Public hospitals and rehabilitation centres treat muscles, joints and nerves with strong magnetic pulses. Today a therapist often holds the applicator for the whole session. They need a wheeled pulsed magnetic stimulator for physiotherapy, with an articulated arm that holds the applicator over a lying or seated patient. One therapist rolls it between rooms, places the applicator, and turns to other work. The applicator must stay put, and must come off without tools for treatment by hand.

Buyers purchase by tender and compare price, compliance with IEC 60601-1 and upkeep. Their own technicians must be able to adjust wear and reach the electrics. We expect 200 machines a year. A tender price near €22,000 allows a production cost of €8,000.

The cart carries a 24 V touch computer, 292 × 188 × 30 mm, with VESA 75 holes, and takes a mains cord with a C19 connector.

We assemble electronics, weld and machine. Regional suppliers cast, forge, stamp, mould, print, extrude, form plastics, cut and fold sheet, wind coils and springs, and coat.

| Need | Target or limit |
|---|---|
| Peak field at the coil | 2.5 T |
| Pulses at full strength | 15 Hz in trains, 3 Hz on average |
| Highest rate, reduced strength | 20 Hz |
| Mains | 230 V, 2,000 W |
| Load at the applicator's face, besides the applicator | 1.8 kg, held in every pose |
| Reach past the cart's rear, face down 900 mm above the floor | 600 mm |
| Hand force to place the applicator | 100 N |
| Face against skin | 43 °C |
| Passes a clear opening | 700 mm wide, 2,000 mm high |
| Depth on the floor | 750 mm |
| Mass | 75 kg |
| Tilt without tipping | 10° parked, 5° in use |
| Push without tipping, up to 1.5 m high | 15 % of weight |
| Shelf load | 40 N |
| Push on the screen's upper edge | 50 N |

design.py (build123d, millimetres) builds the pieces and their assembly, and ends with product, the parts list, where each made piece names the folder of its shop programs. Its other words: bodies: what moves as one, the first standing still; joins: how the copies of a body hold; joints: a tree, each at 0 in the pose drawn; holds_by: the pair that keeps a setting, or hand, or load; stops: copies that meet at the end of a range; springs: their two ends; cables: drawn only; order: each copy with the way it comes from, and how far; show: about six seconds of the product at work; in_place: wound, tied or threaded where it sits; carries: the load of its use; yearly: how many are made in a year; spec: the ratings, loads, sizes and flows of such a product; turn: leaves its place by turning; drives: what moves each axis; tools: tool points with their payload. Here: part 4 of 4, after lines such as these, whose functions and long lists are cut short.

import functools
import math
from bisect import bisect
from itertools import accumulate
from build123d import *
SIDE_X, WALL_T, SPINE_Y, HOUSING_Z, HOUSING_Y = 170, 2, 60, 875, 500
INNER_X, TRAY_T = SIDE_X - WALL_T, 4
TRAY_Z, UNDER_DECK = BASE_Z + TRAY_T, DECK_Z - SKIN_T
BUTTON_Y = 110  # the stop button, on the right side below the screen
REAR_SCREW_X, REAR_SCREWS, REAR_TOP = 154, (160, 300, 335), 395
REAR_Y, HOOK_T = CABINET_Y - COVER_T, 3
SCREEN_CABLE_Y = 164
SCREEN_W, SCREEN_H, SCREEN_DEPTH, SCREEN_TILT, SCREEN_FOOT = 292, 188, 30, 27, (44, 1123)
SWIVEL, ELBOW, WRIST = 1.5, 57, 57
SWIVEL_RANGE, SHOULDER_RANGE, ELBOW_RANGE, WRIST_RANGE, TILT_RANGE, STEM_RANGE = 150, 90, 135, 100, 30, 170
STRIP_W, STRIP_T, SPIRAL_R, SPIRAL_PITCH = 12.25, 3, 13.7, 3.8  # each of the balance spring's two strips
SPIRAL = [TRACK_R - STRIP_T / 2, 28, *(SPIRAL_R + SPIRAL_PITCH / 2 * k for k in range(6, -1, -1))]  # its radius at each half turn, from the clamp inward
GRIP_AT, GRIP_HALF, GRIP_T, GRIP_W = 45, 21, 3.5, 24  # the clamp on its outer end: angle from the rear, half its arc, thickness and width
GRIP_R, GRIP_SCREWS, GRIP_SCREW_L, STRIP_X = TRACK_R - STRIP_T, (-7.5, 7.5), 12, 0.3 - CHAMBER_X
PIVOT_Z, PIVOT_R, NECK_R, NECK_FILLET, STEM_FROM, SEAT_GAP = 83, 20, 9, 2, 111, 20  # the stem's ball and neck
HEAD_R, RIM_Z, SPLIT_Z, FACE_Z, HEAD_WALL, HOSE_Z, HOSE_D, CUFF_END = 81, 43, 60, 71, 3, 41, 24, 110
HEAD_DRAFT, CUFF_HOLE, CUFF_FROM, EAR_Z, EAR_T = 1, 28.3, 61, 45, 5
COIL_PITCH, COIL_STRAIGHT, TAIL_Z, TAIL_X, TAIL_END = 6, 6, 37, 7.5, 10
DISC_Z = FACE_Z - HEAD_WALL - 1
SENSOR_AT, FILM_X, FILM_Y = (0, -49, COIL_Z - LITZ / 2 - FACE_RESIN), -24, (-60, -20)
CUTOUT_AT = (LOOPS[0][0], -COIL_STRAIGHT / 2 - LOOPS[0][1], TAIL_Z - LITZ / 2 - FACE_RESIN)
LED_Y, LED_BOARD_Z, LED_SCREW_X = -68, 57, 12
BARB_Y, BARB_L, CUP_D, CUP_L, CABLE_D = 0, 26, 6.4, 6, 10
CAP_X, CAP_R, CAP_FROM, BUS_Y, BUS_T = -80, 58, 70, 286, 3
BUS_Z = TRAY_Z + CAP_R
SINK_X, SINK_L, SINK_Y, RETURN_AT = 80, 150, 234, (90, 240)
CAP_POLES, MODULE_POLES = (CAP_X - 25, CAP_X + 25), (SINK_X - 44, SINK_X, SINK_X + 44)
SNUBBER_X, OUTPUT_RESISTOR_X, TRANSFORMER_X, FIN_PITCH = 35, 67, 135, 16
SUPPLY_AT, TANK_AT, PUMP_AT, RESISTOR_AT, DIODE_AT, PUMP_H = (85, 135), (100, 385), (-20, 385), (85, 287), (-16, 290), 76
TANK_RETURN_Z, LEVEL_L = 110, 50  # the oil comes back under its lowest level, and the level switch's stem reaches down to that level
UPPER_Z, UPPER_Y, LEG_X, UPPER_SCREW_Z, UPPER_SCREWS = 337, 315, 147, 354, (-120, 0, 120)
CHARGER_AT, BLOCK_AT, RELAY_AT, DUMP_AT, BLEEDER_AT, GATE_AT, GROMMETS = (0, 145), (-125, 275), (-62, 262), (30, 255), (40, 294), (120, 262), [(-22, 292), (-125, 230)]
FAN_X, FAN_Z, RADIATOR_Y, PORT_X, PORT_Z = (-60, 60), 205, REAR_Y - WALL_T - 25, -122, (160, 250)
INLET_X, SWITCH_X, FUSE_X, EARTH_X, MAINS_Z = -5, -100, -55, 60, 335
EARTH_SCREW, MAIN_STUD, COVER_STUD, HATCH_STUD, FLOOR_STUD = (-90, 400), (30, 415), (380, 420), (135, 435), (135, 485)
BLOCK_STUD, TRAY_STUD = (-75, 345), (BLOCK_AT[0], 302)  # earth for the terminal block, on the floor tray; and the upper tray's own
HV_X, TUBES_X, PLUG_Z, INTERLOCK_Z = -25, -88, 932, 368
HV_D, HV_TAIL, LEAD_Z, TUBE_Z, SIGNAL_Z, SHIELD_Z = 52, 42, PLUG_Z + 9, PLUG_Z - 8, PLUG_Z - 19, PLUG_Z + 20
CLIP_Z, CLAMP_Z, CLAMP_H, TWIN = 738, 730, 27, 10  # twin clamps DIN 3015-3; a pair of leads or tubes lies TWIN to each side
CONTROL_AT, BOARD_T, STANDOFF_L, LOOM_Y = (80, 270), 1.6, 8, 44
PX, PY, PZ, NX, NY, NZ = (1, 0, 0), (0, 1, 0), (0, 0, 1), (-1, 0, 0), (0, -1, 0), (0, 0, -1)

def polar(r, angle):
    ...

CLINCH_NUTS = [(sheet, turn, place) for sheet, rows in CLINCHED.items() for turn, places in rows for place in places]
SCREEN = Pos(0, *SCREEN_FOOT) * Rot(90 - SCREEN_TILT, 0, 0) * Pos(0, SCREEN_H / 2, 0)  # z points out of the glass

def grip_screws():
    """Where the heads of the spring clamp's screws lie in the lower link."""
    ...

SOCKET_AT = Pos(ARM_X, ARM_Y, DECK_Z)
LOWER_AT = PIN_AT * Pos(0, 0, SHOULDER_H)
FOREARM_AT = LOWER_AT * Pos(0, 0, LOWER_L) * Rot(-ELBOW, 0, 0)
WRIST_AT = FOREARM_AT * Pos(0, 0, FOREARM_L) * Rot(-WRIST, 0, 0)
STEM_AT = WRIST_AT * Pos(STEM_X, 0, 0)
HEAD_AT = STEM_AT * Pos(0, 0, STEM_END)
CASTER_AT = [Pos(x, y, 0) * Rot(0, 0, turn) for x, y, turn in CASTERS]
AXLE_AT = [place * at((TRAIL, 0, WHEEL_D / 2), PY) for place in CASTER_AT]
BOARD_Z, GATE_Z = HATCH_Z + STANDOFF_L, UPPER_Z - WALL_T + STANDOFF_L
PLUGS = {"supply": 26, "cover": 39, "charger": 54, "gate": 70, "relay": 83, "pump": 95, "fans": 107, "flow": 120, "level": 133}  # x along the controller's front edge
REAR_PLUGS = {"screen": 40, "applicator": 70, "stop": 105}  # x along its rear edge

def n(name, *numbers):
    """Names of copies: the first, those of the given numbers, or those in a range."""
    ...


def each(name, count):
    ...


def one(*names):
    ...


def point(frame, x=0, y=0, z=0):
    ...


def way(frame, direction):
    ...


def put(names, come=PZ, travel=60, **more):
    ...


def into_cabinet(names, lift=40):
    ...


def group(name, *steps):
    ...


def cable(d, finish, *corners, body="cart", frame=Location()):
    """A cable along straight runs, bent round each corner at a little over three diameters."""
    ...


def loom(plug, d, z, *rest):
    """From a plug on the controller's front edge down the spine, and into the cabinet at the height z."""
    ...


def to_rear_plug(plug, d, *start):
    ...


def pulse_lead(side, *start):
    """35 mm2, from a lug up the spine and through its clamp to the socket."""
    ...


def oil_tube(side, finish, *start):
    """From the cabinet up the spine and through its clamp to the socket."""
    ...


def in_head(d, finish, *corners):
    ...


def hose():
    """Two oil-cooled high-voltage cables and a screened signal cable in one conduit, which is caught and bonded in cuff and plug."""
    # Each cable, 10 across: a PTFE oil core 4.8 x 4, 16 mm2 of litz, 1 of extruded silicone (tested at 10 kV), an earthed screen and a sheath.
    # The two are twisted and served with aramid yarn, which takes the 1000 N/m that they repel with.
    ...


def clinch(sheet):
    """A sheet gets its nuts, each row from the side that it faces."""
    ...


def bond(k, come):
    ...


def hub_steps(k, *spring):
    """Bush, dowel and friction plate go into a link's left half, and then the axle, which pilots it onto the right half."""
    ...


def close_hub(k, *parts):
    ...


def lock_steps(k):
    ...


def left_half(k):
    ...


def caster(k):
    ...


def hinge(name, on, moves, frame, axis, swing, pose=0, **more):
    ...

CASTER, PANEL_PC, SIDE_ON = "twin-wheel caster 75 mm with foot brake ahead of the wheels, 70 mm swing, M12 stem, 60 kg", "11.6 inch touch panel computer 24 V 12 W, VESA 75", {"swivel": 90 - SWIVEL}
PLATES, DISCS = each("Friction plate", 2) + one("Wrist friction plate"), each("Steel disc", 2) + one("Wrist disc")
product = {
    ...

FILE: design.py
    "joins": [
        *(["Base frame-1", boss, "weld"] for boss in each("Caster boss", 4)),
        *([a, b, "weld"] for a in one("Left side", "Right side") for b in one("Inner wall", "Floor tray")),  # stitch welds
        *([gusset, b, "weld"] for gusset, side in zip(each("Shelf gusset", 2), one("Left side", "Right side")) for b in (side, "Inner wall-1")),
        ["Inner wall-1", "Floor tray-1", "weld"], ["Left cover-1", "Right cover-1", "weld"],
        *([stud, "Skin-1", "weld"] for stud in each("Skin stud", 4)),
        *([stud, sheet, "weld"] for stud, sheet in zip(each("Bonding stud", 6), one("Right cover", "Hatch", "Inner wall", "Floor tray", "Floor tray", "Upper tray"))),
        *([name, one("Hatch", "Upper tray", "Rear panel")[k // 4], "press"] for k, name in enumerate(each("Standoff", 10))),
        *([f"Clinch nut-{k}", f"{sheet}-1", "press"] for k, (sheet, *_) in enumerate(CLINCH_NUTS, 1)), *([nut, "Rear panel-1", "press"] for nut in each("Inlet nut", 2)),
        *([name, "Arm socket-1", "press"] for name in each("Swivel bush", 2)),
        ["Swivel pin-1", "Shoulder body-1", "press"], ["Housing pin-1", "Ball housing-1", "press"], ["Ball seat-1", "Friction collar-1", "press"],
        ["Spigot key-1", "Spigot-1", "press"],
        *([name, link, "press"] for k, link in enumerate(one("Lower link", "Lower link", "Wrist body"), 1) for name in left_half(k)[:2]),
        *([cap, link, "snap"] for cap, link in zip(each("Hub cap", 3), one("Lower link", "Lower link", "Wrist body"))),
        *([name, link, "glue"] for name, link in zip(PLATES + DISCS, one("Lower link", "Lower link", "Wrist body", "Shoulder body", "Forearm", "Forearm"))),
        *([name, "Back shell-1", "glue"] for name in one("Face shell", "Spigot", "Light pipe")),
        *([name, "Face shell-1", "glue"] for name in one("Insulating disc", "Face thermistor")),
        *([name, "Potting-1", "glue"] for name in one("Coil", "Insulating disc", "Thermistor", "Thermal cut-out")),
        *([name, end, "solder"] for name in each("Barb", 2) for end in one("Coil", "Coil tube")), *([f"Ferrule-{k}", f"Barb-{k}", "crimp"] for k in (1, 2)),
        *([name, "Screen case-1", "glue"] for name in one("Screen bezel", "Screen panel")),
        *([f"Strap lining-{k}", f"Strap-{k}", "glue"] for k in (1, 2)), *([clip, "Inner wall-1", "glue"] for clip in each("Cable clip", len(PLUGS))),
        *([grommet, "Upper tray-1", "snap"] for grommet in each("Grommet", 2)), *([trim, "Inner wall-1", "snap"] for trim in each("Edge trim", 2)),
        ["Cable bush-1", "Skin-1", "snap"], ["Bracket bush-1", "Screen bracket-1", "snap"], ["Mains switch-1", "Rear panel-1", "snap"],
        ["Applicator plug-1", "Applicator socket-1", "press"],  # it slides in, and a latch inside holds it
    ],
    "joints": [
        hinge("swivel", "cart", "shoulder", SOCKET_AT, PZ, SWIVEL_RANGE, SWIVEL, holds_by=["Keyed washer-1", "Swivel bush-2"]),
        # Shoulder and elbow have their whole range with the arm turned to the side; toward the front, the screen is in the way.
        hinge("shoulder", "shoulder", "lower link", LOWER_AT, NX, SHOULDER_RANGE, holds_by=[DISCS[0], PLATES[0]], after=SIDE_ON),
        hinge("elbow", "lower link", "forearm", FOREARM_AT, NX, ELBOW_RANGE, ELBOW, holds_by=[DISCS[1], PLATES[1]], after=SIDE_ON),
        hinge("wrist", "forearm", "wrist", WRIST_AT, NX, WRIST_RANGE, WRIST, holds_by=[DISCS[2], PLATES[2]]),
        # The collar's mouth ends the ball's tilt, and the hose its turn.
        {"name": "applicator swivel", "type": "ball", "on": "wrist", "moves": "applicator", "at": point(STEM_AT, 0, 0, PIVOT_Z), "axis": way(STEM_AT, PZ),
         "range": {"tilt": [-TILT_RANGE, TILT_RANGE], "lean": [-TILT_RANGE, TILT_RANGE], "turn": [-STEM_RANGE, STEM_RANGE]}, "holds_by": ["Ball seat-1", "Stem-1"]},
        *({"name": f"caster swivel {k}", "type": "hinge", "on": "cart", "moves": f"caster {k}", "at": point(place), "axis": PZ} for k, place in enumerate(CASTER_AT, 1)),
        *({"name": f"wheel {k}", "type": "hinge", "on": f"caster {k}", "moves": f"wheels {k}", "at": point(place), "axis": way(place, PZ)} for k, place in enumerate(AXLE_AT, 1)),
    ],
    "stops": [{"joint": joint, "at": s * swing - pose, "between": pair} for s in (-1, 1) for joint, swing, pose, pair in (
        ("swivel", SWIVEL_RANGE, SWIVEL, one("Arm socket", "Shoulder body")), ("shoulder", SHOULDER_RANGE, 0, one("Stop dowel", "Shoulder body")),
        ("elbow", ELBOW_RANGE, ELBOW, ["Stop dowel-2", "Forearm-1"]), ("wrist", WRIST_RANGE, WRIST, one("Wrist dowel", "Forearm")),
        *((f"applicator swivel.{axis}", TILT_RANGE, 0, one("Stem", "Friction collar")) for axis in ("tilt", "lean")))],
    "springs": [{"copy": name, "from": ["shoulder", point(LOWER_AT, x, 0, 2 - SPIRAL_R)], "to": ["lower link", point(LOWER_AT, x, *polar(SPIRAL[0], GRIP_AT))]}
                for name, x in zip(one("Left spring strip", "Right spring strip"), (STRIP_X + 0.5 * STRIP_W, STRIP_X + 1.5 * STRIP_W))],
    # Every axis is moved by hand. In each hub one friction plate slips on one steel disc; both are bonded to their links, so no key's play lies in the torque's way.
    # The balance spring carries the lower link's lean, and the drag of shoulder and elbow the rest, so the arm stays put with its lock knobs released.
    #   The lock nuts set that drag, by a force gauge, and take up wear at each service. The knobs lock both joints for the treatment; the shoulder then holds even without its spring.
    #   The wrist (1200 N at 34) holds 12 N m, and more with its knob done up.
    # The ball, with 400 N on its two acetal seats, holds 5.7 in tilt and 6.8 in twist, and up to 10 and 12 by its collar; the key then bears 23 MPa, the shell's socket 18.
    #   The swivel drags with 7 N m, and holds 11 with its knob done up.
    "drives": [],
    "tools": [{"on": "Face shell-1", "at": point(HEAD_AT, 0, 0, FACE_Z), "payload_kg": 1.8}],  # the hose's share and a heavier applicator: 2.9 kg with this one's own mass
    "carries": [{"on": ["Shelf-1"], "newtons": 40}],
    # The cart tips at 22 degrees as it stands, and at 15 with the arm stretched to the left under its whole payload.
    #   At 1.5 m it bears 15 % of its weight with nothing in hand, so the arm carries the no-pushing sign of IEC 60601-1 9.4.2.3.
    # Mains, 230 V 10 A: inlet, a fuse in each pole, two-pole switch, terminal block; from there the charger (8.3 A) and the 24 V supply.
    #   Earth: from the inlet to a welded stud of its own on the floor tray. The equipotential pin and the cover have their leads to a second point, the hatch has one
    #   to the housing, and the skin has its four studs with serrated nuts on bare metal. A lead from a third stud on the floor tray earths the terminal block's third pole,
    #   and from there one lead each the upper tray's stud, the charger and the supply. The applicator's screens are earthed by the socket to the housing's stud.
    # 1.8 kV from the charger, by the reversal diode's 10 ohm and the 47 ohm resistor to the plus busbar. When the capacitor swings to -1640 V, the diode takes 35 A
    #   past the charger. The pulse: capacitor, plus busbar, thyristor, 35 mm2 lead, socket, hose, coil, and back by the return busbar; the circuit floats.
    #   180 uF into 10.5 uH give 7.1 kA for 275 us, 2.8 T at the inner turn. At this 3.7 kHz the litz has 4.3 milliohm, 5 % over its DC value, and the loop 14.
    #   The module's diode returns the second half wave, so that 89 of the 292 J are lost at each pulse.
    #   The thyristor recovers in 80 of that half wave's 137 us, and the snubber lets its voltage back at 730 V/us.
    #   The charger keeps up with 16.8 Hz at full strength and 25 Hz at 80 %, in trains. Coil and hose put 52 J a pulse into the oil, which carries off 210 W:
    #   4 full pulses a second on average, or 160 A in the cabinet's leads. 1 l/min of 5 cSt takes 4.2 of the pump's 6 bar, and warms by 9 K. A face at 41 C pauses the trains.
    #   The bleeder always lies across the capacitor, the dump resistor whenever its relay drops; both are fed straight from the plus busbar.
    #   The output resistor lies across the socket's two contacts: with the plug pulled, the snubber empties through it (1.5 ms) and leaves 15 V there at most. It takes 0.2 J a pulse.
    # 24 V 4 A from the supply to the controller, which switches pump (1.05 A) and fans (0.4 A) and feeds the screen (0.5 A), each by its own cable.
    #   Stop button, plug interlock, the coil's thermal cut-out and cover switch lie in series in the 24 V of the dump relay, the charger's enable and the gate board (0.14 A together).
    #   No two of the controller's twelve headers are alike, so no plug fits another's place.
    # 5 V 0.5 A, made on the controller: its chip, flow sensor, level switch, and by the hose the two thermistors and the emission LED.
    #   In the applicator all bare live metal lies in the potting, 1.5 thick at least, and beyond it in the cables' insulation and earthed screens; all is tested at 10 kV against these leads.
    "cables": [
        hose(),
        *(cable(2.8, colour, (INLET_X - 7, REAR_Y - 42, MAINS_Z + v), (INLET_X - 7, 428, MAINS_Z + v), (FUSE_X, 428, MAINS_Z + 2 * v), (FUSE_X, REAR_Y - 37, MAINS_Z + 2 * v))
          for v, colour in ((8, "brown plastic"), (-8, "blue plastic"))),
        *(cable(2.8, colour, (FUSE_X - 5, 474, MAINS_Z + v), (SWITCH_X + 10.8, 474, MAINS_Z + v)) for v, colour in ((13, "brown plastic"), (-13, "blue plastic"))),
        cable(2.8, "green plastic", (INLET_X + 8, REAR_Y - 42, MAINS_Z), (INLET_X + 8, MAIN_STUD[1], MAINS_Z), (*MAIN_STUD, MAINS_Z), (*MAIN_STUD, TRAY_Z + 10)),
        *(cable(2.8, "green plastic", *start, (EARTH_SCREW[0] + x, EARTH_SCREW[1], start[-1][2]), (EARTH_SCREW[0] + x, EARTH_SCREW[1], TRAY_Z + 4.5))
          for x, start in ((1.5, [(EARTH_X, REAR_Y - 12, MAINS_Z - 3), (EARTH_X, REAR_Y - 12, 305), (-20, 425, 305)]), (-1.5, [(INNER_X - 10, *COVER_STUD), (125, *COVER_STUD), (125, 412, 365)]))),
        cable(7, "black plastic", (SWITCH_X, REAR_Y - 30, MAINS_Z), (SWITCH_X, 410, MAINS_Z), (-133, 330, 392), (-133, 275, 392), (-133, 275, UPPER_Z + 24)),
        cable(7, "black plastic", (-117, 275, UPPER_Z + 24), (-117, 275, 407), (-117, 213, 407)),
        cable(5, "black plastic", (-125, 263, 357), (*GROMMETS[1], 357), (*GROMMETS[1], 268), (135, 135, 268), (135, 135, TRAY_Z + 46)),
        cable(2.8, "green plastic", (*BLOCK_STUD, TRAY_Z + 10), (*BLOCK_STUD, 355), (-95, 300, 355), (-95, 280, 355), (BLOCK_AT[0] + 16, 280, 355)),
        cable(2.8, "green plastic", (BLOCK_AT[0], BLOCK_AT[1] + 12, 358), (*TRAY_STUD, 358), (*TRAY_STUD, UPPER_Z + 10)),
        cable(2.8, "green plastic", (*BLOCK_AT, UPPER_Z + 24), (*BLOCK_AT, 400), (-123, 213, 400)),
        cable(2.8, "green plastic", (-129.5, 263, 357), (-129.5, GROMMETS[1][1], 357), (-129.5, GROMMETS[1][1], 262), (135, 144, 262), (135, 144, TRAY_Z + 46)),
        cable(4, "red plastic", (-18, 213, 407), (-18, 292, 407), (-18, 292, TRAY_Z + 30)),
        cable(4, "red plastic", (DIODE_AT[0] + 15, RESISTOR_AT[1], TRAY_Z + 13), (RESISTOR_AT[0] - 43, RESISTOR_AT[1], TRAY_Z + 13)),
        cable(4, "red plastic", (RESISTOR_AT[0] + 41, RESISTOR_AT[1], TRAY_Z + 15), (RESISTOR_AT[0] + 41, RESISTOR_AT[1], 158), (MODULE_POLES[1], 295, 158), (MODULE_POLES[1], 295, BUS_Z - 6.5)),
        cable(4, "black plastic", (-26, 213, 407), (-26, 292, 407), (-26, 292, 266), (CAP_POLES[0], 294, 266), (CAP_POLES[0], 294, BUS_Z + 6.5)),
        cable(3, "black plastic", (DIODE_AT[0] - 15, 294, TRAY_Z + 14), (CAP_POLES[0], 294, TRAY_Z + 14), (CAP_POLES[0], 294, BUS_Z - 6.5)),
        cable(3, "red plastic", (CAP_POLES[1], 297.5, BUS_Z + 6.5), (CAP_POLES[1], 297.5, 210), (-22, 297.5, 245), (-22, 297.5, 420), (-54, 254, 420), (-54, 254, UPPER_Z + 50)),
        cable(3, "red plastic", (-44, 255, 350), (-13, 255, 350)),
        cable(3, "black plastic", (71, 255, 352), (71, 255, 400), (-33, 230, 400), (-33, 213, 400)),
        cable(2, "black plastic", (72, 293, 344), (72, 257, 350)),
        cable(2, "red plastic", (8, 294, 345), (8, 294, 398), (-54, 270, 398), (-54, 270, UPPER_Z + 50)),
        *(cable(2, "red plastic", (SNUBBER_X + x, SINK_Y + 36, 232), (SNUBBER_X + x, 283, 232), (pole, 284, 212), (pole, 284, BUS_Z + 11)) for x, pole in ((-3, MODULE_POLES[0]), (5, MODULE_POLES[2]))),
        cable(2, "black plastic", (OUTPUT_RESISTOR_X, SINK_Y + 30, 244), (OUTPUT_RESISTOR_X, BUS_Y, 244)),
        cable(2, "red plastic", (OUTPUT_RESISTOR_X, SINK_Y + 30, 236), (OUTPUT_RESISTOR_X, 272, 236), (OUTPUT_RESISTOR_X, 272, 217), (130, 272, 217), (130, 284, 205), (130, 284, BUS_Z + 9)),
        cable(4, "grey plastic", (125, 277, GATE_Z + 4), (125, 277, 370), (128, 324, 370), (128, 324, 268), (134, 296, 271), (TRANSFORMER_X, 245, 275), (TRANSFORMER_X, 245, RETURN_AT[1] + 14)),
        *(cable(1.8, colour, (x, SINK_Y + 22, RETURN_AT[1]), (x, 269, RETURN_AT[1]), (x, 269, BUS_Z + 22)) for x, colour in ((141, "yellow plastic"), (145, "red plastic"))),
        pulse_lead(1, (MODULE_POLES[2], BUS_Y + 6, BUS_Z + 30), (MODULE_POLES[2], BUS_Y + 6, 286), (110, 24, 286)),
        pulse_lead(-1, (RETURN_AT[0], BUS_Y + 9, RETURN_AT[1] + 30), (RETURN_AT[0], BUS_Y + 9, 316), (86, 170, 298), (82, 24, 298)),
        loom("supply", 5, 215, (35, 135, 215), (35, 135, TRAY_Z + 46)),
        loom("cover", 4, 520, (39, 100, 520), (REAR_SCREW_X, 170, 520), (REAR_SCREW_X, 390, INTERLOCK_Z), (REAR_SCREW_X, REAR_Y - STANDOFF_L - 32, INTERLOCK_Z)),
        loom("charger", 4, 405, (54, 79, 405)),
        loom("gate", 4, 462, (70, 200, 462), (115, 247, 462), (115, 247, GATE_Z + 4)),
        loom("relay", 4, 470, (83, 120, 470), (-70, 262, 470), (-70, 262, UPPER_Z + 50)),
        loom("pump", 4, 312, (95, 150, 312), (0, 361, 312), (0, 361, TRAY_Z + PUMP_H)),
        loom("fans", 4, 318, (107, 150, 318), (22, 345, 318), (22, 480, 290), (22, 480, FAN_Z + 60)),
        cable(4, "grey plastic", (14, 480, FAN_Z + 60), (14, 480, 282), (-20, 480, 282), (-20, 480, FAN_Z + 60)),
        loom("flow", 4, 480, (120, 215, 480), (PORT_X, 422, 400), (PORT_X, 422, PORT_Z[1] + 18)),
        loom("level", 4, 490, (128, 80, 490), (128, 230, 490), (75, 400, 400), (75, 400, TRAY_Z + 188)),
        to_rear_plug("stop", 4, (SIDE_X - 30, BUTTON_Y, PLUG_Z), (REAR_PLUGS["stop"], BUTTON_Y, PLUG_Z)),
        to_rear_plug("applicator", 5, (HV_X, HOUSING_Y - HV_TAIL, SIGNAL_Z), (HV_X, 420, SIGNAL_Z)),
        to_rear_plug("screen", 6, point(SCREEN, 0, 0, -SCREEN_DEPTH), point(SCREEN, 0, 0, -SCREEN_DEPTH - 56.8), (0, SCREEN_CABLE_Y, 955)),
        cable(9, "blue plastic", (TANK_AT[0] - 58, 385, TRAY_Z + 25), (PUMP_AT[0] + 44, 385, TRAY_Z + 25)),
        oil_tube(1, "blue plastic", (*PUMP_AT, TRAY_Z + PUMP_H + 14), (*PUMP_AT, 304), (TUBES_X + TWIN, 200, 304)),
        oil_tube(-1, "red plastic", (PORT_X, RADIATOR_Y - 74, PORT_Z[1]), (PORT_X, 366, PORT_Z[1]), (-108, 325, 282), (TUBES_X - TWIN, 200, 282)),

        cable(9, "blue plastic", (PORT_X, RADIATOR_Y - 46, PORT_Z[0]), (PORT_X, 370, PORT_Z[0]), (-55, 370, TRAY_Z + TANK_RETURN_Z), (TANK_AT[0] - 58, 370, TRAY_Z + TANK_RETURN_Z)),
        *(in_head(CABLE_D, colour, (s * TAIL_X, BARB_Y + BARB_L, TAIL_Z), (s * TAIL_X, 44.5, TAIL_Z), (s * 5.1, CUFF_FROM, HOSE_Z), (s * 5.1, CUFF_END - 15, HOSE_Z))
          for s, colour in ((-1, "blue plastic"), (1, "red plastic"))),
        in_head(4, "grey plastic", (4, LED_Y + 3.5, LED_BOARD_Z - 1), (4, LED_Y + 3.5, 40), (0, -25, 26.5), (0, 44, 26.5), (0, CUFF_FROM, 32.8), (0, CUFF_END - 15, 32.8)),
        *(in_head(1, "white plastic", (CUTOUT_AT[0] + u, CUTOUT_AT[1], CUTOUT_AT[2] - 4), (CUTOUT_AT[0] + u, CUTOUT_AT[1], 24), (3.6 + u, -2, 26.5), (3.6 + u, 44, 26.5),
                  (3.6 + u, CUFF_FROM, 32.8), (3.6 + u, CUFF_END - 15, 32.8)) for u in (-0.8, 0.8)),
        *(in_head(1, "white plastic", (u, SENSOR_AT[1], SENSOR_AT[2] - 3), (u, SENSOR_AT[1], 45), (u - 4, LED_Y + 3.5, 45), (u - 4, LED_Y + 3.5, LED_BOARD_Z - 1)) for u in (-0.6, 0.6)),
        *(in_head(1, "white plastic", (FILM_X, FILM_Y[0] + 1.2 + u, DISC_Z + 0.5), (FILM_X, FILM_Y[0] + 1.2 + u, 50), (-5, LED_Y - 3 + u, 50), (-5, LED_Y - 3 + u, LED_BOARD_Z - 1))
          for u in (-0.6, 0.6)),
        cable(2.8, "green plastic", (*HATCH_STUD, HOUSING_Z + 10), (*HATCH_STUD, 965), (*FLOOR_STUD, 965), (*FLOOR_STUD, HOUSING_Z + WALL_T + 10)),
        cable(2.8, "green plastic", (HV_X, HOUSING_Y - HV_TAIL, SHIELD_Z), (HV_X, 435, SHIELD_Z), (60, FLOOR_STUD[1], SHIELD_Z), (100, FLOOR_STUD[1], HOUSING_Z + 10),
              (FLOOR_STUD[0] - 2, FLOOR_STUD[1], HOUSING_Z + 10)),
    ],
    "order": [
        {"put": one("Base frame")}, put(each("Caster boss", 4), NZ), *(put(caster(k), NZ) for k in range(1, 5)), put(one("Base cover")), put(each("Base spacer", 6)),
        group("wall", *clinch("Inner wall"), *bond(3, PZ)),
        group("chassis", {"put": one("Floor tray")}, *bond(4, PZ), *bond(5, PZ), put(["@wall"]), put(each("Shelf gusset", 2), NY), put(one("Left side"), NX), put(one("Right side"), PX)),
        put(["@chassis"]), into_cabinet(n("Base screw", range(3, 7)), 40), put(n("Base screw", 1, 2), PZ, 900),
        put(each("Edge trim", 2), PY, 20), put(each("Cable clip", len(PLUGS)), NY, 80), put(one("Lead clamp", "Tube clamp"), NY, 80), put(each("Clamp screw", 2), PY),
        put(one("Applicator socket"), PY), put(each("Connector screw", 4), PY), put(one("Stop button"), PX), put(one("Button nut"), NX),
        put(each("Shelf arm", 2) + each("Side rod", 2), PY), put(each("Shelf arm screw", 4) + each("Rod screw", 2), NY, 80),
        group("deck frame", *clinch("Deck frame")), put(["@deck frame"]), put(n("Deck screw", 1, 2), NX), put(n("Deck screw", 3, 4), PX), put(n("Deck screw", 5, 6, 7), PY),
        group("skin", {"put": one("Skin")}, put(each("Skin stud", 4), PY)), put(["@skin"], NY, 560), put(each("Stud nut", 4), PY, 100),
        put(one("Arm socket"), PZ, 160), put(each("Socket screw", 4)), put(n("Swivel bush", 1)), put(n("Swivel bush", 2), NZ), put(one("Cable bush")),
        put(one("Pedestal")), {"put": each("Pedestal screw", 2), "path": [[0, 0, -60], [0, 150, 0], [0, 0, -100]]}, put(n("Pedestal screw", 3, 4), NZ, 160),
        group("hatch", {"put": one("Hatch")}, put(each("Standoff", 4), NZ), *bond(2, PZ), put(one("Control board")), put(each("Board screw", 4))),
        put(["@hatch"], NZ, 50), put(each("Hatch screw", 6), NZ, 20),
        into_cabinet(one("Power supply")), put(each("Floor unit screw", 2)), into_cabinet(one("Capacitor")),
        *(step for k in (1, 2) for step in (group(f"strap {k}", {"put": n("Strap", k)}, put(n("Strap lining", k), NZ)), into_cabinet([f"@strap {k}"], 130))), put(each("Strap screw", 4)),
        into_cabinet(one("Heat sink")), put(each("Sink screw", 2)), put(one("Charging resistor", "Reversal diode")), put(n("Floor unit screw", range(7, 11))),
        put(one("Thyristor module", "Insulator", "Snubber", "Output resistor", "Gate transformer"), PY, 300), put(each("Module screw", 4), PY),
        put(one("Plus busbar", "Return busbar"), PY), put(each("Lug", 2), PY), put(each("Terminal washer", 6), PY), put(each("Terminal screw", 5) + one("Return screw"), PY),
        group("upper deck", *clinch("Upper tray"), *bond(6, PZ), put(n("Standoff", range(5, 9)), NZ), put(each("Grommet", 2))), into_cabinet(["@upper deck"], 12),
        put(n("Tray screw", 1, 2, 3), PY), put(n("Tray screw", 4, 5)), into_cabinet(one("Charger"), 10),
        put(one("Terminal block", "Dump relay", "Dump resistor", "Bleeder", "Gate board")), put(each("Upper unit screw", 12) + n("Board screw", range(5, 9))),
        put(one("Guard"), PY, 150), put(each("Guard screw", 4), PY), put(one("Pump", "Earth washer")),
        group("tank", {"put": one("Tank")}, put(one("Level switch"))), into_cabinet(["@tank"]), into_cabinet(one("Earth screw") + n("Floor unit screw", range(3, 7)), 220),
        group("rear panel", *clinch("Rear panel"), put(each("Inlet nut", 2), NY), put(n("Standoff", 9, 10), PY), put(one("Cover switch"), NY), put(each("Cover switch screw", 2), NY)),
        put(["@rear panel"], PY), put(each("Rear panel screw", 3)),
        group("cooler", {"put": one("Radiator")}, put(one("Flow sensor"), NY)), *({"put": [fan], "path": [[0, -5, 0], [0, 0, 280], [0, 200, 0]]} for fan in each("Fan", 2)), into_cabinet(["@cooler"], 280),
        put(each("Fan guard", 2), PY), put(each("Fan screw", 8), PY), put(one("Mains inlet", "Mains switch", "Earth stud") + each("Fuse holder", 2), PY),
        put(each("Mains screw", 2), PY), put(one("Earth nut washer"), NY), put(one("Earth nut") + each("Panel nut", 2), NY),
        put(one("Spine cover"), PY), put(each("Spine cover screw", 4), PY),
        group("cover", {"put": one("Left cover")}, put(one("Right cover"), PX), *bond(1, NX)), put(["@cover"], PY, 460), put(one("Cord hook"), PY),
        put(n("Cover screw", 1, 2, 3), NX), put(n("Cover screw", 4, 5, 6), PX), put(n("Cover screw", range(7, 11)) + each("Hook screw", 2), PY),
        put(one("Shelf"), PY, 450), put(each("Post washer", 2), PY, 160), put(each("Post", 2), PY, 160), put(one("Rail")), put(each("Rail screw", 2), PZ, 70),
        group("screen", {"put": one("Screen case", "Screen bezel", "Screen panel")}, put(one("Screen bracket"), way(SCREEN, NZ)), put(each("Screen screw", 4), way(SCREEN, NZ), 20)),
        put(["@screen"]), put(each("Bracket screw", 4) + one("Bracket bush"), PZ, 20),
        group("post", {"put": one("Shoulder body")}, put(one("Swivel pin"), NZ), put(DISCS[:1], way(LOWER_AT, NX))), put(["@post"], PZ, 200),
        *(put([name], NZ) for name in ("Keyed washer-1", "Spring seat-4", "Light disc springs-1", "Star knob-1")),
        group("lower link", {"put": one("Lower link")},
              *hub_steps(1, *(put(one(name), way(LOWER_AT, PX)) for name in ("Left spring strip", "Right spring strip", "Spring clamp")),
                         *(put(n("Spring screw", k), way(LOWER_AT * place, PZ), 20) for k, place in enumerate(grip_screws(), 1))), *hub_steps(2)),
        put(["@lower link"], way(LOWER_AT, NX)), *lock_steps(1),
        group("forearm", {"put": one("Forearm")}, put(DISCS[1:], way(LOWER_AT, NX))), put(["@forearm"], way(LOWER_AT, PX)), *lock_steps(2),
        group("wrist", {"put": one("Wrist body")}, *hub_steps(3), *(put(one(name), way(STEM_AT, PZ)) for name in ("Ball housing", "Housing pin", "Neck screw"))),
        put(["@wrist"], way(LOWER_AT, NX)), *close_hub(3, "Wrist disc springs-1", "Star knob-2"),
        put(each("Hub cap", 3), way(LOWER_AT, NX)),
        group("liner", {"put": one("Liner")}, put(one("Ball spring"), way(STEM_AT, NZ))),
        group("stem", {"put": one("Stem")}, {"put": one("Ball seat"), "path": [way(STEM_AT, (0, 0, 15.5)), way(STEM_AT, (-50, 0, 0))]},
              put(one("Friction collar"), way(STEM_AT, PZ), 100)),
        *(put([name], way(STEM_AT, PZ), 100) for name in ("@liner", "@stem")), put(one("Collar screw"), way(STEM_AT, PX), 10),
        group("coil", {"put": one("Coil tube")}, {"put": one("Coil"), "in_place": "wound"}, put(each("Barb", 2), way(HEAD_AT, PY)), put(each("Ferrule", 2), way(HEAD_AT, PY)),
              {"put": one("Potting"), "in_place": "poured"}, put(one("Thermistor", "Thermal cut-out"), way(HEAD_AT, NZ))),
        group("back", {"put": one("Back shell")}, put(one("Spigot") + each("Coil pad", 4), way(HEAD_AT, PZ), 80),
              put(one("Spigot key"), way(HEAD_AT, NY), 40), put(one("Light pipe"), way(HEAD_AT, NZ)),
              {"put": one("Cuff"), "path": [way(HEAD_AT, (0, -36, 0)), way(HEAD_AT, (0, 0, 60))]}, put(each("Cuff screw", 2), way(HEAD_AT, PZ))),
        group("applicator", {"put": one("Face shell")},
              *(put(names, way(HEAD_AT, NZ)) for names in (one("Insulating disc"), one("Face thermistor"), ["@coil"], one("LED board"), each("LED board screw", 2), ["@back"]))),
        put(["@applicator"], way(HEAD_AT, PZ)), put(one("Thumb screw"), way(HEAD_AT, NX)), put(one("Applicator plug"), PY),
    ],
    "show": [{"move": {"swivel": 85, "caster swivel 1": 40, "caster swivel 2": -40}, "seconds": 1.5},
             {"move": {"shoulder": 35, "elbow": 45, "wrist": -20}, "seconds": 1.5},
             {"move": {"applicator swivel.tilt": 18, "applicator swivel.lean": 18, "applicator swivel.turn": 45}, "seconds": 0.7}, {"light": True, "seconds": 1},
             {"move": {"shoulder": 0, "elbow": 0, "wrist": 0, "applicator swivel.tilt": 0, "applicator swivel.lean": 0, "applicator swivel.turn": 0}, "seconds": 1},
             {"move": {"swivel": -70}, "seconds": 1.5}],
    "spec": {"grams": 58000,
             "volts": 230, "watts": 2000, "mates": [["Screen bracket-1", "VESA 75"]], "loads": [{"on": "Face shell-1", "newtons": 18, "way": [0, 0, -1]}],
             "flows": [{"of": "oil", "bar": 6, "in": point(HEAD_AT, -TAIL_X, TAIL_END + 11, TAIL_Z), "out": point(HEAD_AT, TAIL_X, TAIL_END + 11, TAIL_Z), "bore": 2.8}]},
}
